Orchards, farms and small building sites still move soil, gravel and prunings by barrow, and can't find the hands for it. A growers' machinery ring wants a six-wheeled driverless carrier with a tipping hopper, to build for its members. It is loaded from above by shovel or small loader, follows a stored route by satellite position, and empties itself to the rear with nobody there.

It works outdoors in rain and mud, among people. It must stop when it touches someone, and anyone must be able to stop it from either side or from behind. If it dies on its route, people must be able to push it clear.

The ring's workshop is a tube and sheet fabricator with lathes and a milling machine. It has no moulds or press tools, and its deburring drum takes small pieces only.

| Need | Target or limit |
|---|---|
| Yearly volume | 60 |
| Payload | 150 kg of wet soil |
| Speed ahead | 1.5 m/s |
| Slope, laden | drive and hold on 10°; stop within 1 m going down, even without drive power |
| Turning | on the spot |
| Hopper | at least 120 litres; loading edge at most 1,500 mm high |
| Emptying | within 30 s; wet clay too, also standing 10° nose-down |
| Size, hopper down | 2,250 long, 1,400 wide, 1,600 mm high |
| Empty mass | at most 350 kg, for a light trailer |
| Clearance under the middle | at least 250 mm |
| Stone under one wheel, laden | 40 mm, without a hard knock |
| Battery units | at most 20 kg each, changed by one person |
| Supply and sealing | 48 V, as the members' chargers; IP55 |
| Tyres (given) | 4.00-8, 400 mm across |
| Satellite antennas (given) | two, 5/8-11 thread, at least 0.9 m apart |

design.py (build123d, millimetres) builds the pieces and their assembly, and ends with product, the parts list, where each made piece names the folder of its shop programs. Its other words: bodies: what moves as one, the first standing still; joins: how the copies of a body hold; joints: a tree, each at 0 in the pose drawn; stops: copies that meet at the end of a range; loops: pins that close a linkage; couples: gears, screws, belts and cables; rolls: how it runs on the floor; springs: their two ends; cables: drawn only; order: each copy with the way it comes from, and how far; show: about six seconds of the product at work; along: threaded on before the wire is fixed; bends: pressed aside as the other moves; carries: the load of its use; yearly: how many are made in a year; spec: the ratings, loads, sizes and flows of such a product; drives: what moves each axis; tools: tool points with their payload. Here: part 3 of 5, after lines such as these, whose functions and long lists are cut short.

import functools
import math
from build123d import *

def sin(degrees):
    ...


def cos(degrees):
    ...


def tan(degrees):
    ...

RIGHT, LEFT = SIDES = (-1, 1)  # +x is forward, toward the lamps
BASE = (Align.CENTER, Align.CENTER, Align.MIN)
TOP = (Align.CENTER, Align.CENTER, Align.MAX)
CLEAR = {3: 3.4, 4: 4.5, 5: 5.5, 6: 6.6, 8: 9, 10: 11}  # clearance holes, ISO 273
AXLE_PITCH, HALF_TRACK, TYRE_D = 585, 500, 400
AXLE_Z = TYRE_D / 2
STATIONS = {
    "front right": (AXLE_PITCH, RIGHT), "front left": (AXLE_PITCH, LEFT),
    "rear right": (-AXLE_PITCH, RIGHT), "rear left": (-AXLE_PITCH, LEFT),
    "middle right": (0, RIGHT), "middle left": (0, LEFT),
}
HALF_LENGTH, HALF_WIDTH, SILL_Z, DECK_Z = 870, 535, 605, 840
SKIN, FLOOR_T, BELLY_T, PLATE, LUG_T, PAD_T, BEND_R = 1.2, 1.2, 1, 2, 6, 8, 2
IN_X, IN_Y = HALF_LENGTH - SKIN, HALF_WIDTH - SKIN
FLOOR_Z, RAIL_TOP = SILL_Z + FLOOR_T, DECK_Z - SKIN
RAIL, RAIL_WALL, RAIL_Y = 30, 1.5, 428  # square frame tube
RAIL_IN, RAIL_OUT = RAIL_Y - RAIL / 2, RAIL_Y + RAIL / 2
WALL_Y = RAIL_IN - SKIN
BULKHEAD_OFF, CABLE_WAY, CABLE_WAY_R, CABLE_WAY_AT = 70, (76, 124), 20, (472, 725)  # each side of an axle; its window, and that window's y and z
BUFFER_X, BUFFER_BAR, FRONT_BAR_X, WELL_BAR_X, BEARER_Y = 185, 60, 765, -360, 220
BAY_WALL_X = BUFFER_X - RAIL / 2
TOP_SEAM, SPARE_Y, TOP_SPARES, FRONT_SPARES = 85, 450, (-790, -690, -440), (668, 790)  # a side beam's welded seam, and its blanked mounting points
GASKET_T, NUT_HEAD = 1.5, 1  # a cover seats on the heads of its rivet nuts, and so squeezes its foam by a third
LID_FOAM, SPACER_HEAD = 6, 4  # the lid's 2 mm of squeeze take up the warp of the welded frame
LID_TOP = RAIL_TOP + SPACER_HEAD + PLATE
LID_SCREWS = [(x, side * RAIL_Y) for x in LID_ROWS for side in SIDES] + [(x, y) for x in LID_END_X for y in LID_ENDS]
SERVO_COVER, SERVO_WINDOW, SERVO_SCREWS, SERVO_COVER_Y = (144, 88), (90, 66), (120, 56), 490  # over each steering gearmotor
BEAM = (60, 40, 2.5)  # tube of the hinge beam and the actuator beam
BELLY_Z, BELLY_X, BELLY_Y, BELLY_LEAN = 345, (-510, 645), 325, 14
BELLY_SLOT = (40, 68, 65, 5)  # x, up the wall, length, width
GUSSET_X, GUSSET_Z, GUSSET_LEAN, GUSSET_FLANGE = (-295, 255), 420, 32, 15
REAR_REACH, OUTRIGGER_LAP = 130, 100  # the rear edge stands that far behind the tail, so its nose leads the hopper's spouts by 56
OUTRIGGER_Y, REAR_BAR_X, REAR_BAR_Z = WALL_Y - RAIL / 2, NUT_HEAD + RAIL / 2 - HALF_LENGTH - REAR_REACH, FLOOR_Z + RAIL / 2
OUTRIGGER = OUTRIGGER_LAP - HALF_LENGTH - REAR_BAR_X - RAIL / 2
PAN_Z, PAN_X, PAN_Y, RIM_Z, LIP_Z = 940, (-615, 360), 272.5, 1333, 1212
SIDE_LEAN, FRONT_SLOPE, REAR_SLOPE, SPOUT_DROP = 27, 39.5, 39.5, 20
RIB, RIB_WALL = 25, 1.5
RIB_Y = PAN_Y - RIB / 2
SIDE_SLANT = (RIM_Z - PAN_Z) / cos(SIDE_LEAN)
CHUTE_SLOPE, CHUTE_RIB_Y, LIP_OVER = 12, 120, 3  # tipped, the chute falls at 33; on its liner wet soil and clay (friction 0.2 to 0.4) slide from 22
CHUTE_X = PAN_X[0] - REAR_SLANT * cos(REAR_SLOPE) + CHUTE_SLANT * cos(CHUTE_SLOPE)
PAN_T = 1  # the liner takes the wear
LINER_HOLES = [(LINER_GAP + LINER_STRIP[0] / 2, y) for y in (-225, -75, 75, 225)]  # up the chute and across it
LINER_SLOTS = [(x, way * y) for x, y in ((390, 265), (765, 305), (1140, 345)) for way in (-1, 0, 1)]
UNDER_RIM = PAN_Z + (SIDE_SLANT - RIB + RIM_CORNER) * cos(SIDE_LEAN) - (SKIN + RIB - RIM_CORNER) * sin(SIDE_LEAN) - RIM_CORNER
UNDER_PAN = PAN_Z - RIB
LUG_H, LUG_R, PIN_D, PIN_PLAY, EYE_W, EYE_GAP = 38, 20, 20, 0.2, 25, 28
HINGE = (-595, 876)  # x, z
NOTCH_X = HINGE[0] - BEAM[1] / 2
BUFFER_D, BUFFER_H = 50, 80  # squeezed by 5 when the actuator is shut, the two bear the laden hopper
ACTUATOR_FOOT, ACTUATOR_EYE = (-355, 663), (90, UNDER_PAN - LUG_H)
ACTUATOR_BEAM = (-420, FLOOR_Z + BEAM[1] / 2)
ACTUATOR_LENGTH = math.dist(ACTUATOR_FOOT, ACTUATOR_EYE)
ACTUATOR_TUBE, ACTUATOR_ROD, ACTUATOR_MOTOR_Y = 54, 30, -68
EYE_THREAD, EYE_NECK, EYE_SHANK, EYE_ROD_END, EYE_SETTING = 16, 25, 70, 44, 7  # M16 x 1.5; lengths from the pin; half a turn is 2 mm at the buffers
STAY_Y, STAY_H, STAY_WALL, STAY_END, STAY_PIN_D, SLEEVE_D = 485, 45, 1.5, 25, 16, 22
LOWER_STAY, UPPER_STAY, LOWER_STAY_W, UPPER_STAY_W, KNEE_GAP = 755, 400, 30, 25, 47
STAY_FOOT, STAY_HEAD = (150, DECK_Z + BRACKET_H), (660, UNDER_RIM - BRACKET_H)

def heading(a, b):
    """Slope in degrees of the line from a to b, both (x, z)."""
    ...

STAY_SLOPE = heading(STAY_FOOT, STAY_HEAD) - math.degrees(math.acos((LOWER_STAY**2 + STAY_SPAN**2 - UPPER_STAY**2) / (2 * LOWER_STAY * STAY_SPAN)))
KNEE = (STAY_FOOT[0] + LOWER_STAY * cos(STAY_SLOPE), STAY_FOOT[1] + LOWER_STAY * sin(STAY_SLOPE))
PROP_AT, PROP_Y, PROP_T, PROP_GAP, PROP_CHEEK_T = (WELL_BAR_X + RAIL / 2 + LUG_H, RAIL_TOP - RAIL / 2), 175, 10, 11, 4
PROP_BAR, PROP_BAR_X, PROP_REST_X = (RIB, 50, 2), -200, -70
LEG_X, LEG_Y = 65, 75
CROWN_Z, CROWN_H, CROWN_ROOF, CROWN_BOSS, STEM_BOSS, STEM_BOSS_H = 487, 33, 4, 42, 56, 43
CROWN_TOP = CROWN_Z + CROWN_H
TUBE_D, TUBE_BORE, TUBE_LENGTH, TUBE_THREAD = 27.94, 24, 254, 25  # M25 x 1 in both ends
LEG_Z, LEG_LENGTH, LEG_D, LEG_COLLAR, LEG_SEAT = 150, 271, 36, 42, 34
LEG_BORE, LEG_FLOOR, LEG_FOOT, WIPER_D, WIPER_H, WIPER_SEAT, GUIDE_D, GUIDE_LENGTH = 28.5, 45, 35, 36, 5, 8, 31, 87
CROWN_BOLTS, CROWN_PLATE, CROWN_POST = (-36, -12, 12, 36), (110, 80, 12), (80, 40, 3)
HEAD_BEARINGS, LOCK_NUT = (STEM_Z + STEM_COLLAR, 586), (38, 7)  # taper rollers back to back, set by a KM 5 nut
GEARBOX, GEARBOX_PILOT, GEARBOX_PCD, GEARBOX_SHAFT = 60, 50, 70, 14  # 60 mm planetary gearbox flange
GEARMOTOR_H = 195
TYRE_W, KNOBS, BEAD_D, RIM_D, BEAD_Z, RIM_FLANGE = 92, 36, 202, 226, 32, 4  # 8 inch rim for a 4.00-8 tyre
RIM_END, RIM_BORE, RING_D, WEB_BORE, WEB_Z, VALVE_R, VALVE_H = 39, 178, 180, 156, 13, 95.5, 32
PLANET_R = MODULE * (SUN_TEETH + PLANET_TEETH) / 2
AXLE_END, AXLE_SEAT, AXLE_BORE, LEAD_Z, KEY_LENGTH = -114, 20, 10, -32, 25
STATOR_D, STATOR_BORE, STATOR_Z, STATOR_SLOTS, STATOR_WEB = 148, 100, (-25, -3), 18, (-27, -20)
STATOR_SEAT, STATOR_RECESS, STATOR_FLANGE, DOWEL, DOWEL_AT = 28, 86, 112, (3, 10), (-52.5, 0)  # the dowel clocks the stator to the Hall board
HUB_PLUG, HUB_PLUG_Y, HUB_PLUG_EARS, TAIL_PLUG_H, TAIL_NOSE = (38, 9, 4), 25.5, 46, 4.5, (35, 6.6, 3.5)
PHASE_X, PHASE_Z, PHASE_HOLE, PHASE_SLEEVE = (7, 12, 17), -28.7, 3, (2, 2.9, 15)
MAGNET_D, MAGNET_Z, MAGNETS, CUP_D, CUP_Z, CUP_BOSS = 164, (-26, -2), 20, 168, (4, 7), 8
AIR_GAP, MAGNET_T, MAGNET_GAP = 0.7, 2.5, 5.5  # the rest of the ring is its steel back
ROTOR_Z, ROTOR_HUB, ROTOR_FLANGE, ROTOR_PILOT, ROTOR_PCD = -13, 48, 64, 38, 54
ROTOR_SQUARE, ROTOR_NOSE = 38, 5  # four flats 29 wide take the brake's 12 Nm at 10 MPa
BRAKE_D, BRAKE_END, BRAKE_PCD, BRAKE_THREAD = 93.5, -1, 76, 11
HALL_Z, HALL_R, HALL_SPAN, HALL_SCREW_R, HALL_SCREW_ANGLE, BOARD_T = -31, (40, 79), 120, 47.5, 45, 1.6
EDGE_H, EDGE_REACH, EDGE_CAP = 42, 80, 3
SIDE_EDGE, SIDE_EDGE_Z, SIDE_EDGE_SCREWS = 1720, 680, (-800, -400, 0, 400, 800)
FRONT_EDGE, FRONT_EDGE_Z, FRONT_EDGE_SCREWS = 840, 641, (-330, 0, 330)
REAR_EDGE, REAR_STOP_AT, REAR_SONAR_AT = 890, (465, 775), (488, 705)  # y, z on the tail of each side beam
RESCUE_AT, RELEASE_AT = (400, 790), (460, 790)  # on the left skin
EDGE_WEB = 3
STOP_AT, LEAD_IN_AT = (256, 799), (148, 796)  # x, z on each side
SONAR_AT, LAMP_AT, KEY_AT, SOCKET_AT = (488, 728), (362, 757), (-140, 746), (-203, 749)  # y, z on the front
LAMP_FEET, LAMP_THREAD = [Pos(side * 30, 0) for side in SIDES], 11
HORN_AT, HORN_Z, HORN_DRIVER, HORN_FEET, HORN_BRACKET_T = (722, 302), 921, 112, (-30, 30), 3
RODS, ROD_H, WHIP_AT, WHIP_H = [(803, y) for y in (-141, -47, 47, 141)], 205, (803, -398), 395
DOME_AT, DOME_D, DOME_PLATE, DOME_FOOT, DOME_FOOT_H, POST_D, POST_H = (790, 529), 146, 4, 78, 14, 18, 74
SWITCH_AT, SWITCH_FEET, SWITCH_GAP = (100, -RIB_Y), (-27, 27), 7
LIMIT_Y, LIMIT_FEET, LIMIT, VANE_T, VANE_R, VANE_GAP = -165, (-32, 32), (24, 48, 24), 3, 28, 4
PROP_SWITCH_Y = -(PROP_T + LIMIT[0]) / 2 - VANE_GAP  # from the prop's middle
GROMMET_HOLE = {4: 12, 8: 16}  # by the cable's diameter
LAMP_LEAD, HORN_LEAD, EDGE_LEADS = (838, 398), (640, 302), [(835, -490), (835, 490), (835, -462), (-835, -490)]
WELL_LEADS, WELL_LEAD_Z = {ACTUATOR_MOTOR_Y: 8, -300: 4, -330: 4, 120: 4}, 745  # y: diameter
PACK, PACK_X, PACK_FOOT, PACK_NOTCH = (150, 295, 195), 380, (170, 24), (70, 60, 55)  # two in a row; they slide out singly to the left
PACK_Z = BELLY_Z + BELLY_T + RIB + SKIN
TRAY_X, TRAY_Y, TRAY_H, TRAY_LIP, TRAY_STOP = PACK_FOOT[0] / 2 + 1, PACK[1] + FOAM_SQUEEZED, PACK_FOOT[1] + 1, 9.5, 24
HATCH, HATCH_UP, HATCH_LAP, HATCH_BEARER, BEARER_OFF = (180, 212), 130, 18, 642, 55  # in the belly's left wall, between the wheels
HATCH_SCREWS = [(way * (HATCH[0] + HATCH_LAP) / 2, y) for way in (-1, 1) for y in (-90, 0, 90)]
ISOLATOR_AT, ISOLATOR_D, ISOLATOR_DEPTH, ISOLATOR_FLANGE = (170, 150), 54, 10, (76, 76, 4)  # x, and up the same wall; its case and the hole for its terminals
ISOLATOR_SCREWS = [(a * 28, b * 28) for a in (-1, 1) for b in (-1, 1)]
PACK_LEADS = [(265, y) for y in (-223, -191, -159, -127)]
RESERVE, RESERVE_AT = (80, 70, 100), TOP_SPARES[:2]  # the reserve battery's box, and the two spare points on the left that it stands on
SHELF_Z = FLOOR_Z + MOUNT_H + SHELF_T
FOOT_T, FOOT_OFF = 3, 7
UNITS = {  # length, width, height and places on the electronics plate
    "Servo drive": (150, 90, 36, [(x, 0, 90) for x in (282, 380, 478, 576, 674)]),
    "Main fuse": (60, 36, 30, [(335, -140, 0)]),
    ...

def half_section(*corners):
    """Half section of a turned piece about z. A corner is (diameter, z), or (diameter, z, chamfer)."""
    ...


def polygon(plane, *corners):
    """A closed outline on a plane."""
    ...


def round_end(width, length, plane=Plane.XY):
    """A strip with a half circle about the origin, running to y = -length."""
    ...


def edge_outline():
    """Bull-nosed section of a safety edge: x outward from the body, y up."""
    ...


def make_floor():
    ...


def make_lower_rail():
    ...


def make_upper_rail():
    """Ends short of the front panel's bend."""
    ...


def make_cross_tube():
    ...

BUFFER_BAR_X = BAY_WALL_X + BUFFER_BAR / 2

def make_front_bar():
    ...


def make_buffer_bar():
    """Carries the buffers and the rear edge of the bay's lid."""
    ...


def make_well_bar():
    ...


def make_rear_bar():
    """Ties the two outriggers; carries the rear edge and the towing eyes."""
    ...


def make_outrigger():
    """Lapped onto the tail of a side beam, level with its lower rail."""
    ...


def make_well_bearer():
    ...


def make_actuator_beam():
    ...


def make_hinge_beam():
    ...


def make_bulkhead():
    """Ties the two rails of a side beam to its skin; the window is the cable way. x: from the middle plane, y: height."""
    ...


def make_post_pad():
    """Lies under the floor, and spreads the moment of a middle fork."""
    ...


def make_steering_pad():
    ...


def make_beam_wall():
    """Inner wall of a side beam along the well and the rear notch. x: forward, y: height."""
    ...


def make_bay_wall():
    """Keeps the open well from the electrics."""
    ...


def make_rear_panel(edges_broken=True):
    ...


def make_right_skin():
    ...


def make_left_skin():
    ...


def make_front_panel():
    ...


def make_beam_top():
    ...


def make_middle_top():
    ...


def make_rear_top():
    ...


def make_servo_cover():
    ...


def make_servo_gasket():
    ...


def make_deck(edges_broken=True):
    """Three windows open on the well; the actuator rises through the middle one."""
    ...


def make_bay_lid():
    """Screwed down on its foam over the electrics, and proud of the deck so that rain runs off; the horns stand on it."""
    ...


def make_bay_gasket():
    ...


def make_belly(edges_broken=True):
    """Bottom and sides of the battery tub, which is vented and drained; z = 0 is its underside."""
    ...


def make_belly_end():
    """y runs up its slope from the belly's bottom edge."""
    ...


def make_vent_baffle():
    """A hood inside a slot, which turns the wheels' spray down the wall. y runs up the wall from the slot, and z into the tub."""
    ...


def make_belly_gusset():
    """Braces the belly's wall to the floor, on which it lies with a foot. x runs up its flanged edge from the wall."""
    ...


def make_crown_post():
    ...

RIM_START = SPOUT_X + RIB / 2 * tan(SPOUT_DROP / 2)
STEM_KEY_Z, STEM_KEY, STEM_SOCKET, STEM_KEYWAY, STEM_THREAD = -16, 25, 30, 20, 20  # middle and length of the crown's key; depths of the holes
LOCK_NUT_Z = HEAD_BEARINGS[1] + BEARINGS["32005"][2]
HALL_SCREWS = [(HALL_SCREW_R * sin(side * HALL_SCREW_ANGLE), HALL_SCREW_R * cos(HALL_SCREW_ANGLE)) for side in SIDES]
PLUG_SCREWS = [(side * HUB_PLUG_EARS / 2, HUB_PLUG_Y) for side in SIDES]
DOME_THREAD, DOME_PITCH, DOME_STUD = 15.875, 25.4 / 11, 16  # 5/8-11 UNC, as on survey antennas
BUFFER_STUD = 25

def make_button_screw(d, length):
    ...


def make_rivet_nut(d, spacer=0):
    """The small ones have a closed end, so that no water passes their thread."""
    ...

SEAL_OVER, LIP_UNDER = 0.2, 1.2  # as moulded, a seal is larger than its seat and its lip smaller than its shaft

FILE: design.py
def make_lip_seal(shaft, outside, width):
    case, lip = outside + SEAL_OVER, shaft - LIP_UNDER
    with BuildPart() as seal:
        revolve(half_section((shaft + 3, 0), (case, 0, 0.4), (case, width), (outside - 3, width), (outside - 3, 1.5), (shaft + 4, 1.5), (shaft + 3, width - 1),
                             (lip, width - 1), (lip, width - 2)), Axis.Z)
    return seal.part


def make_fork_seal():
    case, lip = WIPER_D + SEAL_OVER, TUBE_D - LIP_UNDER
    with BuildPart() as seal:
        revolve(half_section((TUBE_D + 1, 0), (case, 0, 0.4), (case, WIPER_H), (TUBE_D + 4, WIPER_H), (TUBE_D + 2, WIPER_SEAT), (lip, WIPER_SEAT), (lip, 1)), Axis.Z)
    return seal.part


def make_grommet(hole, bore, sheet=SKIN):
    """Pushed in from z > 0. Its waist is over the hole's size and its groove under the sheet's, and its bore grips one cable; without a bore it is a plug."""
    waist, barb, groove = hole + 0.4, hole + 2, sheet - (0.5 if bore else 0.3)
    with BuildPart() as grommet:
        revolve(half_section((bore, 2), (hole + 5, 2, 1), (hole + 5, 0), (waist, 0), (waist, -groove), (barb, -groove), (hole - 1, -5), (bore, -5)), Axis.Z)
        if not bore:
            Cylinder(hole / 2 - 3, 5, align=TOP, mode=Mode.SUBTRACT)
    return grommet.part


def make_tube_cap(size, wall):
    """A ribbed insert for square tube; z = 0 is the tube's end."""
    bore = size - 2 * wall
    with BuildPart() as cap:
        with BuildSketch():
            RectangleRounded(size, size, 1.5 * wall)
        extrude(amount=3)
        chamfer(cap.faces().sort_by(Axis.Z)[-1].edges(), 1.5)
        Box(bore - 2, bore - 2, 12, align=TOP)
        with BuildSketch(*[Plane.XY.offset(z) for z in (-4, -7, -10)]):
            RectangleRounded(bore + 0.2, bore + 0.2, wall)
        extrude(amount=1.5)
        Box(bore - 6, bore - 6, 12, align=TOP, mode=Mode.SUBTRACT)
    return cap.part


def make_edge_guard():
    """A strip of U section round a bulkhead's window; z = 0 is the bulkhead's middle."""
    with BuildPart() as guard:
        with BuildSketch():
            RectangleRounded(CABLE_WAY[0] + 8, CABLE_WAY[1] + 8, CABLE_WAY_R + 4)
            RectangleRounded(CABLE_WAY[0] - 3, CABLE_WAY[1] - 3, CABLE_WAY_R - 1.5, mode=Mode.SUBTRACT)
        extrude(amount=PLATE / 2 + 1, both=True)
        with BuildSketch():
            Rectangle(2 * CABLE_WAY[0], 2 * CABLE_WAY[1])
            RectangleRounded(*CABLE_WAY, CABLE_WAY_R, mode=Mode.SUBTRACT)
        extrude(amount=PLATE / 2, both=True, mode=Mode.SUBTRACT)
    return guard.part


WHEEL_LEAD, SOCKET_SHANK, SOCKET_THREAD, PLUG_BEND, PLUG_LEG = 7, 14, (3, 11), 23, 34  # the plug's corner lies that far from the axle's end


def make_axle_socket():
    """Goes into the bare axle: its cores are drawn singly out of the cross hole, and it is potted in the bore, which it seals.
    It is slim enough for bearing, seal and nut to pass. z = 0 is the axle's end."""
    with BuildPart() as socket:
        revolve(half_section((0, -SOCKET_SHANK), (AXLE_BORE - 0.1, -SOCKET_SHANK, 0.5), (AXLE_BORE - 0.1, 0), (14, 0), (14, SOCKET_THREAD[0]), (12, SOCKET_THREAD[0]),
                             (12, SOCKET_THREAD[1], 0.5), (0, SOCKET_THREAD[1])), Axis.Z)
    return socket.part


def make_wheel_plug():
    """Keyed and angled, with a coupling nut; its cable leaves along +y."""
    with BuildPart() as plug:
        revolve(half_section((12, SOCKET_THREAD[0]), (17, SOCKET_THREAD[0], 0.5), (17, 14, 0.5), (14, 14), (14, PLUG_BEND + 7, 2), (0, PLUG_BEND + 7),
                             (0, SOCKET_THREAD[1]), (12, SOCKET_THREAD[1])), Axis.Z)
        with Locations(Pos(0, 0, PLUG_BEND) * Rot(-90, 0, 0)):
            Cone(6.5, 5, PLUG_LEG, align=BASE)
    return plug.part


def tail_nose():
    """Section of the tail plug's nose; one cut corner keys it."""
    with BuildSketch(Plane.XY.offset(HUB_PLUG[2])) as sketch:
        Rectangle(*TAIL_NOSE[:2])
        chamfer(sketch.vertices().sort_by_distance(TAIL_NOSE)[0], 2)
    return sketch.sketch


def make_hub_connector():
    """Ends the leads of phases, Hall board and brake. Its mouth faces the hub's open side; z = 0 is the carrier's web."""
    with BuildPart() as block:
        Box(*HUB_PLUG, align=BASE)
        with BuildSketch():
            SlotCenterToCenter(HUB_PLUG_EARS, HUB_PLUG[1] - 2)
            with GridLocations(HUB_PLUG_EARS, 0, 2, 1):
                Circle(CLEAR[3] / 2, mode=Mode.SUBTRACT)
        extrude(amount=BOARD_T)
        extrude(tail_nose(), -TAIL_NOSE[2], mode=Mode.SUBTRACT)
        with Locations((0, 0, HUB_PLUG[2] - TAIL_NOSE[2])):  # windows for the plug's barbs
            Box(10, HUB_PLUG[1], 1.5, align=BASE, mode=Mode.SUBTRACT)
    return block.part


def make_tail_plug():
    """The contacts of the axle socket's cores are clicked into it once they are through the axle. It is plugged along the axle before the inner cover goes on."""
    tip, half = HUB_PLUG[2] - TAIL_NOSE[2], TAIL_NOSE[1] / 2
    with BuildPart() as plug:
        with Locations((0, 0, HUB_PLUG[2])):
            Box(*HUB_PLUG[:2], TAIL_PLUG_H, align=BASE)
        extrude(tail_nose(), -TAIL_NOSE[2])
        extrude(polygon(Plane.YZ, (-half, tip), (half, tip), (half + 0.4, tip + 1.5), (-half - 0.4, tip + 1.5)), 4, both=True)
    return plug.part


TIE_W, TIE_T, TIE_Z, LEG_TIE_Z = 4.8, 1.2, LEG_Z + LEG_LENGTH - 15, 285
ANTENNA_LEAD = 4
TRAVEL_RING, TRAVEL_RING_Z = 27, LEG_Z + LEG_LENGTH + 14  # on the rear forks' tubes; the legs push them up, so they mark the laden sag


def make_cable_tie(d):
    """Holds a wheel's lead, which stands on +y, against a fork leg of that diameter."""
    apart = (d + WHEEL_LEAD) / 2
    wrap = math.degrees(math.acos((d - WHEEL_LEAD) / 2 / apart))
    with BuildPart() as tie:
        with BuildSketch():
            with Locations((0, -d / 2 - 2.5)):
                Rectangle(7, 5)
            for grow, mode in ((TIE_T, Mode.ADD), (0, Mode.SUBTRACT)):
                with BuildLine():
                    leg = CenterArc((0, 0), d / 2 + grow, 90 + wrap, 360 - 2 * wrap)
                    cable = CenterArc((0, apart), WHEEL_LEAD / 2 + grow, 90 - wrap, 2 * wrap)
                    Line(leg @ 1, cable @ 0)
                    Line(cable @ 1, leg @ 0)
                make_face(mode=mode)
        extrude(amount=TIE_W, dir=(0, 0, 1))
    return tie.part

def make_stay_tie():
    """Round the middle of an upper stay, with room for an antenna's lead on +x."""
    x, y = UPPER_STAY_W / 2, STAY_H / 2
    with BuildPart() as tie:
        with BuildSketch(mode=Mode.PRIVATE) as inside:
            Polygon((-x, -y), (x, -y), (x + ANTENNA_LEAD + 0.1, 0), (x, y), (-x, y), align=None)
            fillet(inside.vertices(), 1.5 * STAY_WALL)
        with BuildSketch():
            offset(inside.sketch, TIE_T)
            with Locations((0, -y - 2.5)):
                Rectangle(7, 5)
            add(inside.sketch, mode=Mode.SUBTRACT)
        extrude(amount=TIE_W, dir=(0, 0, 1))
    return tie.part


GLAND_THREAD = 15


def make_gland():
    with BuildPart() as gland:
        revolve(half_section((8, -GLAND_THREAD), (16, -GLAND_THREAD, 0.8), (16, 0), (19, 0), (19, 18), (13, 23), (WHEEL_LEAD, 23), (WHEEL_LEAD, 14), (8, 14)), Axis.Z)
        with BuildSketch(Plane.XY, Plane.XY.offset(7)):
            RegularPolygon(9.6, 6, major_radius=False)
            Circle(4, mode=Mode.SUBTRACT)
        extrude(amount=5)
    return gland.part


def make_rubber_mount(d, height, thread, stud, socket=0):
    with BuildPart() as mount:
        revolve(half_section((0, -stud), (thread, -stud, 0.6), (thread, 0), (d, 0), (d, height, 0.06 * d), (0, height)), Axis.Z)
        if socket:
            with Locations((0, 0, height)):
                Hole(thread / 2, socket)
    return mount.part


# ================================================================ Bought units
TREAD = [[(-7, 192, 200), (7, 192, 200)], [(11, 190, 199), (25, 186, 194.5)], [(29, 183, 192), (42, 166, 179)]]  # each row's two edges: z, foot radius, top radius


def make_tyre():
    """4.00-8 with five staggered rows of blocks."""
    half, crown = TYRE_W / 2, TYRE_D / 2
    with BuildPart() as tyre:
        with BuildSketch(Plane.XZ):
            for wall, bead, mode in ((0, BEAD_D / 2 - 2.2, Mode.ADD), (4, BEAD_D / 2 - 3, Mode.SUBTRACT)):  # the beads stretch onto their seat
                foot = BEAD_Z - 2 * wall
                with BuildLine():
                    Polyline((RIM_D / 2 + 1, -foot), (bead, -foot), (bead, foot), (RIM_D / 2 + 1, foot))
                    for side in SIDES:
                        ThreePointArc((RIM_D / 2 + 1, side * foot), (148, side * (half - wall)), (crown - 20 - wall / 2, side * (half - 11 - wall)))
                    ThreePointArc((crown - 20 - wall / 2, wall + 11 - half), (crown - 6 - wall, 0), (crown - 20 - wall / 2, half - 11 - wall))
                make_face(mode=mode)
        revolve(axis=Axis.Z)
        blocks = []
        for row, side in ((0, 1), (1, -1), (1, 1), (2, -1), (2, 1)):
            (a, a_foot, a_top), (b, b_foot, b_top) = TREAD[row]
            outline = polygon(Plane.XZ.rotated((0, 0, row % 2 * 180 / KNOBS)), (a_foot, side * a), (a_top, side * a), (b_top, side * b), (b_foot, side * b))
            blocks.append(revolve(outline, Axis.Z, 0.66 * 360 / KNOBS, mode=Mode.PRIVATE))
        with PolarLocations(0, KNOBS):
            add(blocks)
    return tyre.part


def make_valve():
    """Without its cap it stands 15 above the outer cover, for the pump's chuck."""
    with BuildPart() as valve:
        revolve(half_section((2, -6), (5, -6, 0.5), (5, 0), (8.5, 0), (8.5, 4), (7.7, 4), (7.7, VALVE_H - 11), (9.5, VALVE_H - 11), (9.5, VALVE_H, 1.5), (0, VALVE_H),
                             (0, VALVE_H - 12), (2, VALVE_H - 12)), Axis.Z)
    return valve.part


def make_stator():
    with BuildPart() as stator:
        with BuildSketch(Plane.XY.offset(STATOR_Z[0])):
            Circle(STATOR_D / 2)
            Circle(STATOR_D / 2 - 3, mode=Mode.SUBTRACT)
            with PolarLocations(STATOR_D / 2, STATOR_SLOTS, 180 / STATOR_SLOTS):
                Rectangle(10, 3, mode=Mode.SUBTRACT)
            with PolarLocations(63, STATOR_SLOTS):
                Rectangle(18, 9)
            Circle(STATOR_BORE / 2 + 6)
            Circle(STATOR_BORE / 2, mode=Mode.SUBTRACT)
            with Locations((DOWEL_AT[0] + 2, 0)):  # keyway, behind a tooth
                SlotCenterToCenter(5, DOWEL[0] + 0.05, mode=Mode.SUBTRACT)
        extrude(amount=STATOR_Z[1] - STATOR_Z[0])
    return stator.part


def make_winding():
    with BuildPart() as winding:
        revolve(half_section((114, STATOR_Z[0] - 5, 2), (140, STATOR_Z[0] - 5, 2), (140, STATOR_Z[1] + 5, 2), (114, STATOR_Z[1] + 5, 2)), Axis.Z)
        with Locations((0, 0, STATOR_Z[0])):
            with PolarLocations(63, STATOR_SLOTS):
                Box(18, 9, STATOR_Z[1] - STATOR_Z[0], align=BASE, mode=Mode.SUBTRACT)
        with Locations((0, 0, STATOR_Z[0] - 5), (0, 0, STATOR_Z[1] + 5)):
            with PolarLocations(63, STATOR_SLOTS, 180 / STATOR_SLOTS):
                Box(18, 2, 10, mode=Mode.SUBTRACT)
    return winding.part


def make_magnet_ring():
    with BuildPart() as ring:
        with BuildSketch(Plane.XY.offset(MAGNET_Z[0])):
            Circle(MAGNET_D / 2)
            Circle(STATOR_D / 2 + AIR_GAP, mode=Mode.SUBTRACT)
            with PolarLocations(STATOR_D / 2 + AIR_GAP, MAGNETS):
                Rectangle(2 * MAGNET_T, MAGNET_GAP, mode=Mode.SUBTRACT)
        extrude(amount=MAGNET_Z[1] - MAGNET_Z[0])
    return ring.part


DISC_D, DISC_Z = 76, (-7, -3)


def make_brake():
    bore, mouth, room = ROTOR_HUB + 2, ROTOR_HUB + 8, DISC_D + 1
    with BuildPart() as brake:
        revolve(half_section((bore, STATOR_WEB[1]), (BRAKE_D, STATOR_WEB[1], 0.5), (BRAKE_D, BRAKE_END, 0.5), (mouth, BRAKE_END), (mouth, DISC_Z[1] + 0.1), (room, DISC_Z[1] + 0.1),
                             (room, DISC_Z[0] - 0.1), (bore, DISC_Z[0] - 0.1)), Axis.Z)
        with Locations(Pos(0, 0, STATOR_WEB[1]) * Rot(180, 0, 0)):
            with PolarLocations(BRAKE_PCD / 2, 3, -30):
                Hole(2, BRAKE_THREAD)  # M4
    return brake.part


def make_brake_disc():
    with BuildPart() as disc:
        with BuildSketch(Plane.XY.offset(DISC_Z[0])):
            Circle(DISC_D / 2)
            RectangleRounded(ROTOR_SQUARE + 0.1, ROTOR_SQUARE + 0.1, 4, mode=Mode.SUBTRACT)
        extrude(amount=DISC_Z[1] - DISC_Z[0])
    return disc.part


def make_gearmotor():
    """Planetary gearbox, servo motor and encoder; z = 0 is the mounting face."""
    with BuildPart() as unit:
        Cylinder(GEARBOX_PILOT / 2, 3, align=TOP)
        Cylinder(GEARBOX / 2 - 1, GEARMOTOR_H - 4, align=BASE)
        for z, height, corner in ((0, 12, 1), (68, 30, 4), (98, 72, 10)):
            with BuildSketch(Plane.XY.offset(z)) as square:
                Rectangle(GEARBOX, GEARBOX)
                chamfer(square.vertices(), corner)
            extrude(amount=height)
        with Locations((0, 0, GEARMOTOR_H)):
            Cylinder(25, 4, align=TOP)
        with Locations((GEARBOX / 2, 0, 140)):  # keyed socket for power and encoder
            Cylinder(8, 20, rotation=(0, 90, 0))
        with Locations(Pos(0, 0, -3) * Rot(180, 0, 0)):
            Hole(GEARBOX_SHAFT / 2 + 1.55, 30)
        with PolarLocations(GEARBOX_PCD / 2, 4, 45):
            Cylinder(3, 12, align=BASE, mode=Mode.SUBTRACT)  # M6
    return unit.part


def make_gearmotor_shaft():
    with BuildPart() as shaft:
        revolve(half_section((0, -32), (GEARBOX_SHAFT, -32, 0.5), (GEARBOX_SHAFT, -4), (GEARBOX_SHAFT + 3, -4), (GEARBOX_SHAFT + 3, 27), (0, 27)), Axis.Z)
        with Locations((0, 0, -6)):
            Box(GEARBOX_SHAFT / 2 + 2, 4.98, STEM_KEYWAY - 2, align=(Align.MIN, Align.CENTER, Align.MAX))
    return shaft.part


def make_actuator():
    """Gear case, motor and outer tube; x runs from the foot pin toward the rod's eye."""
    with BuildPart() as actuator:
        extrude(round_end(36, 45, Plane(origin=(0, 0, 0), x_dir=(0, 0, 1), z_dir=(0, -1, 0))), EYE_GAP / 2 - 0.5, both=True)
        with BuildSketch(Plane.YZ.offset(42)):
            with Locations((ACTUATOR_MOTOR_Y / 2, 0)):
                SlotCenterToCenter(-ACTUATOR_MOTOR_Y, 76)
        extrude(amount=55)
        with Locations(Plane.YZ.offset(97)):
            Cylinder(ACTUATOR_TUBE / 2, ACTUATOR_LENGTH - 97 - EYE_ROD_END - 12, align=BASE)
            Cylinder(ACTUATOR_ROD / 2 + 0.05, ACTUATOR_LENGTH, align=BASE, mode=Mode.SUBTRACT)
            with Locations((ACTUATOR_MOTOR_Y, 0)):
                Cylinder(34, 135, align=BASE)
        with Locations(Plane.XZ):
            Hole(PIN_D / 2 + 0.05)
    return actuator.part


def make_actuator_rod():
    """Its origin is the eye's pin; its end is tapped, and has flats for a spanner."""
    with BuildPart() as rod:
        with Locations(Plane.YZ.offset(-EYE_ROD_END)):
            Cylinder(ACTUATOR_ROD / 2, ACTUATOR_LENGTH - 97 - EYE_ROD_END - 2, align=TOP)
            Hole(EYE_THREAD / 2, EYE_SHANK + EYE_SETTING + 2 - EYE_ROD_END)
            with Locations([(side * ACTUATOR_ROD / 2, 0) for side in SIDES]):
                Box(3, ACTUATOR_ROD, 10, align=TOP, mode=Mode.SUBTRACT)
    return rod.part


def make_rod_eye():
    """With the actuator shut it is screwed in or out, by up to 7, until the buffers are squeezed by 5; a nut then locks it."""
    with BuildPart() as eye:
        extrude(round_end(36, EYE_NECK, Plane(origin=(0, 0, 0), x_dir=(0, 0, -1), z_dir=(0, -1, 0))), EYE_GAP / 2 - 0.5, both=True)
        with Locations(Plane.YZ.offset(-EYE_NECK)):
            Cylinder(EYE_THREAD / 2, EYE_SHANK - EYE_NECK, align=TOP)
        with Locations(Plane.XZ):
            Hole(PIN_D / 2 + 0.05)
    return eye.part


def make_safety_edge(length):
    with BuildPart() as edge:
        extrude(edge_outline(), length / 2 - EDGE_CAP, both=True)
        extrude(polygon(Plane.XY, *[(x, side * y) for side, way in ((1, 1), (-1, -1)) for x, y in [(0, 10), (5, 10), (5, 15), (9, 15)][::way]]), length, both=True, mode=Mode.SUBTRACT)
        extrude(polygon(Plane.XY, (13, -17), (13, 17), (50, 15), (74, 6), (74, -6), (50, -15)), length, both=True, mode=Mode.SUBTRACT)
        with Locations([(EDGE_REACH - 6, side * 10) for side in SIDES]):  # a groove along each side of the nose
            Cylinder(1.5, 2 * length, mode=Mode.SUBTRACT)
    return edge.part


DOME_PLUG, TNC_D, TNC_THREAD, TNC_LENGTH = 30, 11.1, 8, 46  # the socket's distance from the post; 7/16-28 thread of a TNC


def make_dome():
    """Survey antenna: radome, waist band and tapered foot with its socket."""
    with BuildPart() as dome:
        with BuildSketch(Plane.XZ):
            with BuildLine():
                Polyline((0, 64), (0, DOME_STUD + 2), (DOME_THREAD / 2, DOME_STUD + 2), (DOME_THREAD / 2, 0), (18, 0), (20, 3), (31, 5), (47, 26), (DOME_D / 2 - 5, 28),
                         (DOME_D / 2, 32), (DOME_D / 2, 37))
                RadiusArc((DOME_D / 2, 37), (0, 64), -112.2)
            make_face()
        revolve(axis=Axis.Z)
        with Locations((DOME_PLUG, 0, -TNC_THREAD)):
            Cylinder(TNC_D / 2, 2 * TNC_THREAD, align=BASE)
    return dome.part


def make_antenna_plug():
    with BuildPart() as plug:
        revolve(half_section((0, -TNC_THREAD), (TNC_D, -TNC_THREAD), (TNC_D, 0), (15, 0, 1), (15, -14, 1), (11, -14), (11, -24), (6, -TNC_LENGTH), (0, -TNC_LENGTH)), Axis.Z)
    return plug.part


HORN_MOUTH, HORN_FRONT = (156, 136), 134


def make_horn():
    """Re-entrant horn: x runs from its trunnions toward the mouth."""
    width, height = HORN_MOUTH
    with BuildPart() as horn:
        for sections, mode in (([(30, 128, 112, 26), (70, 141, 122, 20), (HORN_FRONT - 6, width - 6, height - 6, 13)], Mode.ADD),
                               ([(HORN_FRONT - 6, width, height, 15), (HORN_FRONT, width, height, 15)], Mode.ADD),
                               ([(48, 84, 76, 30), (90, 116, 100, 22), (HORN_FRONT, width - 12, height - 12, 10)], Mode.SUBTRACT)):
            for x, w, h, r in sections:
                with BuildSketch(Plane.YZ.offset(x)):
                    RectangleRounded(w, h, r)
            loft(mode=mode)
        with BuildSketch():
            with BuildLine():
                Polyline((-42, 0), (-42, 30), (-34, 44), (-16, 48), (-14, HORN_DRIVER / 2), (16, HORN_DRIVER / 2), (18, 46), (40, 46), (40, 36), (HORN_FRONT - 14, 28))
                RadiusArc((HORN_FRONT - 14, 28), (HORN_FRONT - 6, 21), 9)
                Polyline((HORN_FRONT - 6, 21), (HORN_FRONT - 6, 0), (-42, 0))
            make_face()
        revolve(axis=Axis.X)
        with Locations(Plane.YZ.offset(HORN_FRONT - 6)):  # grille in the nose
            Hole(19, 1)
            for radius, count in ((0, 1), (7, 6), (14, 12)):
                with PolarLocations(radius, count):
                    Hole(1.5, 4)
        with Locations(Plane.YZ):
            with PolarLocations(HORN_DRIVER / 2 - 1, 12, 15):  # ribs of the driver's case
                Box(6, 7, 26)
        with Locations(Plane.XZ):
            Cylinder(9, HORN_DRIVER + 8)
        with Locations([Pos(0, side * (HORN_DRIVER / 2 + 4)) * Rot(-side * 90, 0, 0) for side in SIDES]):
            Hole(3, 12)  # M6
    return horn.part


LAMP, LENS, BEZEL, VISOR = (122, 56, 44), (108, 44), 2, 14


def make_lamp():
    """z = 0 is the panel; x runs across the vehicle."""
    with BuildPart() as lamp:
        with BuildSketch(Plane.XY.offset(18)):
            RectangleRounded(*LAMP[:2], 10)
        extrude(amount=LAMP[2] - 18)
        chamfer(lamp.faces().sort_by(Axis.Z)[-1].edges(), 2)
        with BuildSketch(Plane.XY.offset(LAMP[2] - 2)):  # visor, which runs out down the sides
            RectangleRounded(*LAMP[:2], 10)
            RectangleRounded(LAMP[0] - 6, LAMP[1] - 6, 7, mode=Mode.SUBTRACT)
        hood = extrude(amount=VISOR + 2, mode=Mode.PRIVATE)
        slope = polygon(Plane.YZ, (-LAMP[1] / 4, LAMP[2] - 2), (LAMP[1] / 2, LAMP[2] - 2), (LAMP[1] / 2, LAMP[2] + VISOR), (LAMP[1] / 2 - 6, LAMP[2] + VISOR))
        add(hood & extrude(slope, LAMP[0], both=True, mode=Mode.PRIVATE))
        with Locations((0, 0, 5)):
            with GridLocations(10, 0, 11, 1):  # cooling fins
                Box(3, LAMP[1] - 6, 13, align=BASE)
        with Locations(LAMP_FEET):
            Cylinder(8, 18, align=BASE)
            Cylinder(3, LAMP_THREAD, align=BASE, mode=Mode.SUBTRACT)
        with BuildSketch(Plane.XY.offset(LAMP[2] - 6)):  # seat of the lens
            RectangleRounded(*LENS, 6)
        extrude(amount=4, mode=Mode.SUBTRACT)
        with BuildSketch(Plane.XY.offset(LAMP[2])):  # window in the bezel
            RectangleRounded(LENS[0] - 2 * BEZEL, LENS[1] - 2 * BEZEL, 6 - BEZEL)
        extrude(amount=-2, mode=Mode.SUBTRACT)
    return lamp.part


def make_lamp_lens():
    with BuildPart() as lens:
        with BuildSketch(Plane.XY.offset(LAMP[2] - 6)):
            RectangleRounded(*LENS, 6)
        extrude(amount=4)
        with Locations((0, 0, LAMP[2] - 2)):
            with GridLocations(24, 18, 4, 2):
                Cone(8, 4, 1.5, align=BASE)
    return lens.part


def make_stop_button():
    with BuildPart() as button:
        revolve(half_section((0, -14), (22, -14, 0.6), (22, 0), (30, 0), (30, 10, 1), (22, 10), (22, 22), (50, 28), (50, 36, 2), (34, 40), (0, 41)), Axis.Z)
    return button.part


def make_stop_contacts():
    """Its collar screws on the button and draws it against the skin."""
    with BuildPart() as block:
        Cylinder(15, 14, align=BASE)
        with Locations((0, 0, 14)):
            Box(30, 34, 28, align=BASE)
        Cylinder(11, 14, align=BASE, mode=Mode.SUBTRACT)
    return block.part


def make_key_switch():
    """With its key in it, and the spare key on the ring; y is up."""
    with BuildPart() as switch:
        revolve(half_section((0, -34), (17, -34), (17, -20), (20, -20), (20, 0), (26, 0), (26, 5, 1), (21, 5), (21, 18, 1.5), (0, 18)), Axis.Z)
        with BuildSketch(Plane.YZ):
            with Locations((0, 21)):
                Rectangle(7, 10)
            with Locations((0, 33), (-28, 38)):
                Circle(10)
                Circle(3, mode=Mode.SUBTRACT)
            with Locations((-14, 37)):
                Circle(13)
                Circle(11.5, mode=Mode.SUBTRACT)
            with Locations((-49, 38)):
                SlotOverall(28, 6)
        extrude(amount=1, both=True)
    return switch.part


def make_charge_socket():
    """Plus, minus and pilot are sleeves deep in the insulator; they are dead until a charger closes the charge relay."""
    with BuildPart() as socket:
        revolve(half_section((0, -26), (17, -26), (17, -16), (20, -16), (20, 0), (36, 0), (36, 4, 1), (22, 4), (22, 10), (18, 10), (18, 2), (14, 2), (14, 9), (0, 9)), Axis.Z)
        with Locations((0, 0, 9)):
            with PolarLocations(4, 3):
                Hole(1.3, 14)
    return socket.part


def make_rescue_socket():
    """With its cap on."""
    with BuildPart() as socket:
        revolve(half_section((0, -26), (17, -26), (17, -16), (20, -16), (20, 0), (32, 0), (32, 3, 1), (25, 3), (25, 14, 2), (0, 14)), Axis.Z)
    return socket.part


def make_release_button():
    with BuildPart() as button:
        revolve(half_section((0, -26), (17, -26), (17, -16), (20, -16), (20, 0), (27, 0), (27, 6, 1), (20, 6), (20, 4), (18, 4), (18, 5, 0.5), (0, 5)), Axis.Z)
    return button.part


def make_isolator():
    """Screwed to the wall from outside, with its terminals through it; z = 0 is the flange's back."""
    with BuildPart() as switch:
        with BuildSketch():
            RectangleRounded(*ISOLATOR_FLANGE[:2], 8)
            with Locations(ISOLATOR_SCREWS):
                Circle(CLEAR[5] / 2, mode=Mode.SUBTRACT)
        extrude(amount=ISOLATOR_FLANGE[2])
        revolve(half_section((0, -ISOLATOR_DEPTH), (44, -ISOLATOR_DEPTH, 1), (44, 0), (ISOLATOR_D, 0), (ISOLATOR_D, 28, 3), (26, 28), (26, 33, 1), (0, 33)), Axis.Z)
        with BuildSketch(Plane.YZ):
            with Locations((0, 31)):
                RectangleRounded(22, 22, 4, align=(Align.CENTER, Align.MIN))
        extrude(amount=2.5, both=True)
    return switch.part


def make_socket_cap():
    """Hangs open beside the socket on its strap."""
    with BuildPart() as cap:
        with BuildSketch(Plane.XY.offset(4)):
            Circle(13)
            with Locations((12, -14)):
                Rectangle(36, 3, rotation=-49)
            Circle(11, mode=Mode.SUBTRACT)
        extrude(amount=1.5)
        with Locations((25, -29, 4)):
            Cylinder(12.5, 9, align=BASE)
    return cap.part


def make_sonar():
    """Its sleeve has a barb that springs out behind the skin."""
    with BuildPart() as sonar:
        revolve(half_section((0, -20), (17, -20, 1), (17, -1), (19.5, -1), (19.5, -8), (21, -8), (22.6, -SKIN), (21.8, -SKIN), (21.8, 0), (27, 0), (27, 1.5, 0.8), (0, 1.5)), Axis.Z)
    return sonar.part


def make_rod_antenna():
    with BuildPart() as rod:
        revolve(half_section((0, -12), (10, -12, 0.6), (10, 0), (14, 0), (13, 110), (8, 170), (7.5, ROD_H, 1.5), (0, ROD_H)), Axis.Z)
    return rod.part


def make_whip_antenna():
    with BuildPart() as whip:
        revolve(half_section((0, -10), (6, -10, 0.6), (6, 0), (18, 0), (18, 6), (7, 28), (2.5, 30), (2.5, WHIP_H - 12), (4, WHIP_H - 12), (4, WHIP_H, 1), (0, WHIP_H)), Axis.Z)
    return whip.part


def make_down_switch():
    """Inductive, with a range of 15 mm; it sees the hopper's runner 7 mm above it."""
    with BuildPart() as switch:
        Box(70, 30, FOOT_T, align=BASE)
        Box(40, 30, UNDER_PAN - DECK_Z - SWITCH_GAP, align=BASE)
        chamfer(switch.faces().sort_by(Axis.Z)[-1].edges(), 3)
        with Locations([(x, 0, FOOT_T) for x in SWITCH_FEET]):
            Hole(CLEAR[5] / 2)
    return switch.part


def make_flat_switch():
    """Inductive; it sees the hopper's vane 4 mm from its end or, with the coil in its side, the stowed prop."""
    with BuildPart() as switch:
        Box(LIMIT[0], 80, FOOT_T, align=BASE)
        Box(*LIMIT, align=BASE)
        chamfer(switch.faces().sort_by(Axis.Z)[-1].edges(), 3)
        with Locations([(0, y, FOOT_T) for y in LIMIT_FEET]):
            Hole(CLEAR[5] / 2)
    return switch.part


PACK_SOCKET = Pos(0, PACK[1] / 2 - PACK_NOTCH[1], PACK[2] - PACK_NOTCH[2] / 2) * Rot(-90, 0, 0)
PACK_THREAD, PACK_PLUG, PACK_POLES = (30, 12), (38, 50), [(side * 8, -19, 36) for side in SIDES]


def make_battery():
    """A foot that runs in the tray, a shrouded socket in a notch toward the hatch, a grip pocket in that end and a handle in its top."""
    with BuildPart() as pack:
        Box(PACK_FOOT[0], PACK[1], PACK_FOOT[1], align=BASE)
        chamfer(pack.edges(), 3)
        with BuildSketch(Plane.XY.offset(3)):
            RectangleRounded(*PACK[:2], 8)
        extrude(amount=PACK[2] - 3)
        with Locations((0, PACK[1] / 2, PACK[2])):
            Box(*PACK_NOTCH, align=(Align.CENTER, Align.MAX, Align.MAX), mode=Mode.SUBTRACT)
        extrude(polygon(Plane.YZ, *[(PACK[1] / 2 - y, z) for y, z in ((0, 85), (0, 55), (35, 55), (35, 110), (12, 110), (12, 85))]), 50, both=True, mode=Mode.SUBTRACT)
        with Locations((0, 0, PACK[2])):
            Box(100, 120, 40, align=TOP, mode=Mode.SUBTRACT)
            Box(22, 120, 12, align=TOP)
        with Locations(PACK_SOCKET):
            Cylinder(PACK_THREAD[0] / 2, PACK_THREAD[1], align=BASE)
    return pack.part


def make_battery_plug():
    """Keyed, with a coupling nut; its two leads leave upward."""
    (d, depth), (outside, length) = PACK_THREAD, PACK_PLUG
    with BuildPart() as plug:
        revolve(half_section((d, 0), (outside, 0, 1), (outside, length, 3), (0, length), (0, depth), (d, depth)), Axis.Z)
        with Locations([Pos(pole) * Rot(-90, 0, 0) for pole in PACK_POLES]):
            Cylinder(6, 10, align=BASE)
    return plug.part


def make_reserve_battery():
    """Under its lid lies a lead that reaches the rescue socket."""
    length, width, height = RESERVE
    half = (RESERVE_AT[1] - RESERVE_AT[0]) / 2
    with BuildPart() as box:
        Box(length, width, height - 5, align=BASE)
        with Locations((0, 0, height - 30)):
            Box(length + 4, width + 4, 30, align=BASE)
        chamfer(box.faces().sort_by(Axis.Z)[-1].edges(), 3)
        Box(2 * half + 16, 24, FOOT_T, align=BASE)
        with Locations([(way * half, 0, FOOT_T) for way in (-1, 1)]):
            Hole(CLEAR[5] / 2, FOOT_T)
    return box.part


SOCKET_H, SOCKET_PITCH = 8, 12


def sockets(name):
    """Places of the keyed sockets on a unit's top, in two rows along it."""
    length, width, height, _ = UNITS[name]
    count = int((length - 14) // SOCKET_PITCH)
    return [((k - (count - 1) / 2) * SOCKET_PITCH, side * (width / 2 - 9), height + SOCKET_H) for side in SIDES for k in range(count)]


def make_unit(name):
    """A cased unit with a foot at each end, two socket strips and ribs between them."""
    length, width, height, _ = UNITS[name]
    with BuildPart() as unit:
        Box(length, width, height, align=BASE)
        fillet(unit.edges().filter_by(Axis.Z), 3)
        Box(length + 4 * FOOT_OFF, 24, FOOT_T, align=BASE)
        with Locations([(0, side * (width / 2 - 9), height) for side in SIDES]):
            Box(length - 12, 12, SOCKET_H, align=BASE)
        if width >= 70:
            with Locations((0, 0, height)):
                with GridLocations(0, 8, 1, int((width - 36) // 8)):
                    Box(length - 12, 2, 5, align=BASE)
        with Locations([(way * (length / 2 + FOOT_OFF), 0, FOOT_T) for way in (-1, 1)]):
            Hole(CLEAR[4] / 2, FOOT_T)
    return unit.part


# ================================================================ Places
FORKS = [Pos(x, side * HALF_TRACK) * Rot(0, 0, 90 + 90 * side) for x, side in STATIONS.values()]  # +y is inboard
CORNERS, MIDDLES = FORKS[:4], FORKS[4:]
HUBS = [fork * Pos(0, 0, AXLE_Z) * Rot(90, 0, 0) for fork in FORKS]  # +z is outboard
LEGS = [fork * Pos(side * LEG_X, LEG_Y) for fork in FORKS for side in SIDES]
REAR_LEGS = range(4, 8)
PLANETS = [hub * Rot(0, 0, 120 * k) * Pos(PLANET_R, 0) for hub in HUBS for k in range(3)]
FLIP, ACROSS, UPRIGHT, FACING = Rot(180, 0, 0), Rot(0, 0, 90), Rot(90, 0, 0), Plane.YZ.location
FRONT_WALL = Pos(PAN_X[1], 0, PAN_Z) * Rot(0, -FRONT_SLOPE, 0)
REAR_WALL = Pos(PAN_X[0], 0, PAN_Z) * Rot(0, 0, 180) * Rot(0, -REAR_SLOPE, 0)
CHUTE = Pos(CHUTE_X, 0, PAN_Z) * Rot(0, 0, 180) * Rot(0, -CHUTE_SLOPE, 0)
ACTUATOR_SLOPE = heading(ACTUATOR_FOOT, ACTUATOR_EYE)


def up(z):
    return Pos(0, 0, z)


def at(point, y=0):
    """The place of an (x, z) at that y."""
    return Pos(point[0], y, point[1])


def outward(side):
    """Turns +z toward that side of the vehicle."""
    return Rot(-90 * side, 0, 0)


def on_skin(side, point):
    return at(point, side * HALF_WIDTH) * outward(side)


def on_front(y, z):
    return Pos(HALF_LENGTH, y, z) * FACING


def on_rear(y, z):
    return Pos(-HALF_LENGTH, y, z) * Rot(0, -90, 0)


def on_belly(x, v):
    """On the belly's left wall, v up it; +z points out."""
    return Pos(x, BELLY_Y, BELLY_Z) * Rot(0, 0, 180) * Rot(90 + BELLY_LEAN, 0, 0) * Pos(0, v)


def on_hopper_side(side, x, v, out):
    """v up the hopper's side and out from its inner face; local +z points out on the right and in on the left."""
    return Pos(0, side * PAN_Y, PAN_Z) * Rot(90 - side * SIDE_LEAN, 0, 0) * Pos(x, v, -side * out)


def circle(diameter, count, z, start=0):
    return [Rot(0, 0, start + 360 * k / count) * Pos(diameter / 2, 0, z) for k in range(count)]


def lower_stay(side):
    return at(STAY_FOOT, side * STAY_Y) * Rot(0, -STAY_SLOPE, 0)


def upper_stay(side):
    return at(KNEE, side * STAY_Y) * Rot(0, -heading(KNEE, STAY_HEAD), 0)


BIG_PINS = [at(HINGE, side * RIB_Y) * outward(side) for side in SIDES] + [at(point) * outward(LEFT) for point in (ACTUATOR_FOOT, ACTUATOR_EYE)]
STAY_PINS = [at(point, side * STAY_Y) * outward(side) for point in (STAY_FOOT, STAY_HEAD) for side in SIDES]
KNEE_PINS = [at(KNEE, side * STAY_Y) * outward(side) for side in SIDES]
PROP_PIN = at(PROP_AT, PROP_Y) * outward(RIGHT)
PROP_REST = Pos(PROP_REST_X, PROP_Y, RAIL_TOP - RAIL)
OUTRIGGERS = [Pos(REAR_BAR_X + RAIL / 2, side * OUTRIGGER_Y, REAR_BAR_Z) for side in SIDES]
SPOUTS = [on_hopper_side(side, RIM_START, SIDE_SLANT - RIB / 2, SKIN + RIB / 2) * Rot(0, 0, 180 + SPOUT_DROP) for side in SIDES]
LINER_AT = CHUTE * up(PAN_T)
LINER_NUTS = [LINER_AT * Pos(spot) for spot in LINER_HOLES + LINER_SLOTS]
LUGS = ([at(HINGE, side * RIB_Y + way * (EYE_GAP + LUG_T) / 2) * UPRIGHT for side in SIDES for way in (-1, 1)]
        + [Pos(REAR_BAR_X + LUG_R - RAIL / 2, side * OUTRIGGER_Y, REAR_BAR_Z - RAIL / 2 - LUG_H) * Rot(-90, 0, 0) for side in SIDES])
BULKHEADS = [Pos(x + way * BULKHEAD_OFF, 0) * Rot(0, 0, 90 * side) * UPRIGHT for x, side in STATIONS.values() for way in (-1, 1)]
GUSSETS = [Plane((x, side * (BELLY_Y + (GUSSET_Z - BELLY_Z) * tan(BELLY_LEAN)), GUSSET_Z), x_dir=(0, side * sin(GUSSET_LEAN), cos(GUSSET_LEAN)), z_dir=(side, 0, 0)).location
           for x in GUSSET_X for side in SIDES]
SIDE_EDGES = [Pos(0, side * HALF_WIDTH, SIDE_EDGE_Z) * Rot(0, 0, 90 * side) * UPRIGHT for side in SIDES]
FRONT_EDGE_AT, REAR_EDGE_AT = Pos(HALF_LENGTH, 0, FRONT_EDGE_Z) * UPRIGHT, Rot(0, 0, 180) * Pos(HALF_LENGTH + REAR_REACH, 0, REAR_BAR_Z) * UPRIGHT
EDGES = list(zip([*SIDE_EDGES, FRONT_EDGE_AT, REAR_EDGE_AT], (SIDE_EDGE, SIDE_EDGE, FRONT_EDGE, REAR_EDGE)))
EDGE_SCREWS = [on_skin(side, (x, SIDE_EDGE_Z)) for side in SIDES for x in SIDE_EDGE_SCREWS] + [on_front(y, FRONT_EDGE_Z) for y in FRONT_EDGE_SCREWS]
STOPS = [on_skin(side, STOP_AT) for side in SIDES] + [on_rear(side * REAR_STOP_AT[0], REAR_STOP_AT[1]) for side in SIDES]
SONARS = [on(side * y, z) for on, (y, z) in ((on_front, SONAR_AT), (on_rear, REAR_SONAR_AT)) for side in SIDES]
PANEL_UNITS = [on_front(*KEY_AT), on_front(*SOCKET_AT), on_skin(LEFT, RESCUE_AT), on_skin(LEFT, RELEASE_AT)]
DOMES = [Pos(DOME_AT[0], side * DOME_AT[1], UNDER_RIM) for side in SIDES]
HORNS = [Pos(HORN_AT[0], side * HORN_AT[1], HORN_Z) for side in SIDES]
LAMPS = [on_front(side * LAMP_AT[0], LAMP_AT[1]) for side in SIDES]
PACKS = [Pos(PACK_X, side * PACK[1] / 2, PACK_Z) for side in SIDES]
PACK_PADS = [Pos(PACK_X, side * TRAY_Y, PACK_Z + PACK_FOOT[1] / 2) * outward(-side) * ACROSS for side in SIDES]
HATCH_AT, ISOLATOR_PLACE = on_belly(PACK_X, HATCH_UP), on_belly(*ISOLATOR_AT)
SERVO_COVERS = [Pos(x, side * SERVO_COVER_Y, DECK_Z) for x, side in STATIONS.values() if x]
RIVETED = {  # seats of the M5 rivet nuts, and how far above them their screws bear
    "covers": ([cover * Pos(a * SERVO_SCREWS[0] / 2, b * SERVO_SCREWS[1] / 2) for cover in SERVO_COVERS for a in (-1, 1) for b in (-1, 1)], NUT_HEAD + SKIN),
    "tip switch": ([Pos(HINGE[0], LIMIT_Y + y, HINGE[1] - LUG_H) for y in LIMIT_FEET], NUT_HEAD + FOOT_T),
    "prop switch": ([PROP_REST * Pos(x, PROP_SWITCH_Y) for x in LIMIT_FEET], NUT_HEAD + FOOT_T),
    "top spares": ([Pos(x, side * SPARE_Y, DECK_Z) for x in TOP_SPARES for side in SIDES if side == RIGHT or x not in RESERVE_AT], NUT_HEAD),
    "reserve battery": ([Pos(x, LEFT * SPARE_Y, DECK_Z) for x in RESERVE_AT], NUT_HEAD + FOOT_T),
    "front spares": ([on_front(side * SPARE_Y, z) for z in FRONT_SPARES for side in SIDES], NUT_HEAD),
    "hatch": ([HATCH_AT * Pos(spot) for spot in HATCH_SCREWS], NUT_HEAD + SKIN),
    "isolator": ([ISOLATOR_PLACE * Pos(spot) for spot in ISOLATOR_SCREWS], NUT_HEAD + ISOLATOR_FLANGE[2]),
    "rear edge": ([on_rear(y, REAR_BAR_Z) * up(REAR_REACH - NUT_HEAD) for y in FRONT_EDGE_SCREWS], NUT_HEAD + EDGE_WEB),
    "lid": ([Pos(x, y, RAIL_TOP) for x, y in LID_SCREWS], SPACER_HEAD + PLATE),
}
WELL_GROMMETS = {d: [Pos(BAY_WALL_X - SKIN, y, WELL_LEAD_Z) * Rot(0, -90, 0) for y, size in WELL_LEADS.items() if size == d] for d in GROMMET_HOLE}
SMALL_GROMMETS = ([on_skin(side, LEAD_IN_AT) for side in SIDES] + [Pos(LAMP_LEAD[0], side * LAMP_LEAD[1], DECK_Z) for side in SIDES]
                  + WELL_GROMMETS[4] + [Pos(x, y, SILL_Z) * FLIP for x, y in EDGE_LEADS])
LARGE_GROMMETS = [Pos(x, y, FLOOR_Z) for x, y in PACK_LEADS] + WELL_GROMMETS[8]
AXLE_ENDS = [hub * up(AXLE_END) * Rot(0, 180, 0) * Rot(0, 0, -45 * side) for hub, (_, side) in zip(HUBS, STATIONS.values())]  # the leads leave forward and up
TIES, LEG_TIES = [[fork * Pos(way * side * LEG_X, LEG_Y, z) for fork, (_, side) in zip(FORKS, STATIONS.values())] for way, z in ((1, TIE_Z), (-1, LEG_TIE_Z))]  # rear legs, front legs

HEAD_CONES = [fork * place for fork in CORNERS for place in (up(HEAD_BEARINGS[0]), up(LOCK_NUT_Z) * FLIP)]
ANTENNAS = [dome * up(DOME_FOOT_H + POST_H) * Rot(0, 0, 135 * side) for dome, side in zip(DOMES, SIDES)]  # the sockets face back and out
HALL_PLACE = up(HALL_Z) * Rot(0, 180, 0)
WEB_PLACE = up(STATOR_WEB[0]) * Rot(0, 180, 0)
HUB_SCREWS = [place * Pos(x, y, BOARD_T) for place, spots in ((HALL_PLACE, HALL_SCREWS), (WEB_PLACE, PLUG_SCREWS)) for x, y in spots]
PHASE_WAYS = [Pos(x, math.sqrt((STATOR_FLANGE / 2) ** 2 - x**2), PHASE_Z) * Rot(90, 0, 0) for x in PHASE_X]


def unit_places(name):
    return [Pos(x, y, SHELF_Z) * Rot(0, 0, turn) for x, y, turn in UNITS[name][3]]


def each(piece, places, within=Pos()):
    return [place * within * piece for place in places]


if __name__ == "__main__":
    assembly = Compound(children=[
        up(SILL_Z) * make_floor(),  # Floor-1
        *each(make_lower_rail(), [Pos(-IN_X, side * RAIL_Y, FLOOR_Z + RAIL / 2) for side in SIDES]),  # Lower rail
        *each(make_upper_rail(), [Pos(-IN_X, side * RAIL_Y, RAIL_TOP - RAIL / 2) for side in SIDES]),  # Upper rail
        *each(make_cross_tube(), [Pos(x, -RAIL_IN, FLOOR_Z + RAIL / 2) for x in (BUFFER_X, FRONT_BAR_X)], ACROSS),  # Cross tube
        Pos(FRONT_BAR_X, -RAIL_IN, RAIL_TOP - RAIL / 2) * ACROSS * make_front_bar(),  # Front bar-1
        Pos(BUFFER_BAR_X, -RAIL_IN, RAIL_TOP - RAIL / 2) * ACROSS * make_buffer_bar(),  # Buffer bar-1
        Pos(WELL_BAR_X, -WALL_Y, RAIL_TOP - RAIL / 2) * ACROSS * make_well_bar(),  # Well bar-1
        *each(make_outrigger(), OUTRIGGERS),  # Outrigger
        Pos(REAR_BAR_X, -WALL_Y, REAR_BAR_Z) * ACROSS * make_rear_bar(),  # Rear bar-1
        *each(make_tube_cap(RAIL, RAIL_WALL), [Pos(REAR_BAR_X, side * WALL_Y, REAR_BAR_Z) * outward(side) for side in SIDES] + [place * Pos(OUTRIGGER, 0) * FACING for place in OUTRIGGERS]),  # Bar cap
        *each(make_well_bearer(), [Pos(WELL_BAR_X + RAIL / 2, side * BEARER_Y, RAIL_TOP - RAIL / 2) for side in SIDES]),  # Well bearer
        Pos(HINGE[0], -WALL_Y, HINGE[1] - LUG_H - BEAM[0] / 2) * ACROSS * make_hinge_beam(),  # Hinge beam-1
        at(ACTUATOR_BEAM, -WALL_Y) * ACROSS * make_actuator_beam(),  # Actuator beam-1
        *each(make_bulkhead(), BULKHEADS, up(-PLATE / 2)),  # Bulkhead
        *each(make_edge_guard(), BULKHEADS, Pos(CABLE_WAY_AT)),  # Edge guard
        *each(make_steering_pad(), [Pos(x, side * HALF_TRACK, FLOOR_Z + PAD_T / 2) * Rot(90 + 90 * side, 0, 0) for x, side in STATIONS.values() if x], up(-PAD_T / 2)),  # Steering pad
        *each(make_post_pad(), [Pos(0, side * HALF_TRACK, SILL_Z - PAD_T / 2) * Rot(90 + 90 * side, 0, 0) for side in SIDES], up(-PAD_T / 2)),  # Post pad
        *each(make_beam_wall(), [Pos(0, side * (WALL_Y + SKIN / 2)) * UPRIGHT for side in SIDES], up(-SKIN / 2)),  # Beam wall
        Pos(BAY_WALL_X - SKIN, 0) * FACING * make_bay_wall(),  # Bay wall-1
        Pos(NOTCH_X - SKIN, 0) * FACING * make_rear_panel(),  # Rear panel-1
        Pos() * make_right_skin(),  # Right skin-1
        Pos() * make_left_skin(),  # Left skin-1
        Pos() * make_front_panel(),  # Front panel-1
        *each(make_beam_top(), [up(DECK_Z) * FLIP, up(RAIL_TOP)]),  # Beam top
        *each(make_middle_top(), [up(DECK_Z) * FLIP, up(RAIL_TOP)]),  # Middle top
        *each(make_rear_top(), [up(DECK_Z) * FLIP, up(RAIL_TOP)]),  # Rear top
        *each(make_servo_gasket(), SERVO_COVERS),  # Servo gasket
        *each(make_servo_cover(), SERVO_COVERS, up(NUT_HEAD)),  # Servo cover
        up(RAIL_TOP) * make_deck(),  # Deck-1
        up(RAIL_TOP + (SPACER_HEAD - LID_FOAM) / 2) * make_bay_gasket(),  # Bay gasket-1
        up(LID_TOP - PLATE) * make_bay_lid(),  # Bay lid-1
        *each(make_rivet_nut(5), [seat for name, (seats, _) in RIVETED.items() if name != "lid" for seat in seats]),  # Rivet nut M5
        *each(make_rivet_nut(5, SPACER_HEAD), RIVETED["lid"][0]),  # Spacer nut
        *each(make_button_screw(5, 12), [seat * up(grip) for seats, grip in RIVETED.values() for seat in seats]),  # Lid screw
        *each(make_rivet_nut(10), [Pos(BUFFER_X, side * RIB_Y, RAIL_TOP) for side in SIDES]),  # Rivet nut M10
        *each(make_rubber_mount(BUFFER_D, BUFFER_H, 10, BUFFER_STUD), [Pos(BUFFER_X, side * RIB_Y, DECK_Z) for side in SIDES]),  # Buffer
        up(BELLY_Z) * make_belly(),  # Belly-1
        *each(make_belly_end(), [Pos(x, 0, BELLY_Z) * Rot(0, 0, turn) * Rot(90 - BELLY_LEAN, 0, 0) for x, turn in zip(BELLY_X, (90, -90))]),  # Belly end
        *each(make_vent_baffle(), [Pos(BELLY_SLOT[0], side * BELLY_Y, BELLY_Z) * Rot(0, 0, 90 - 90 * side) for side in SIDES], Rot(90 - BELLY_LEAN, 0, 0) * Pos(0, BELLY_SLOT[1], BELLY_T)),  # Vent baffle
        *each(make_belly_gusset(), GUSSETS),  # Belly gusset
        *each(make_crown_post(), MIDDLES, Pos(0, LEG_Y + (CROWN_BOSS - CROWN_POST[1]) / 2, CROWN_TOP) * ACROSS * Rot(0, -90, 0)),  # Crown post
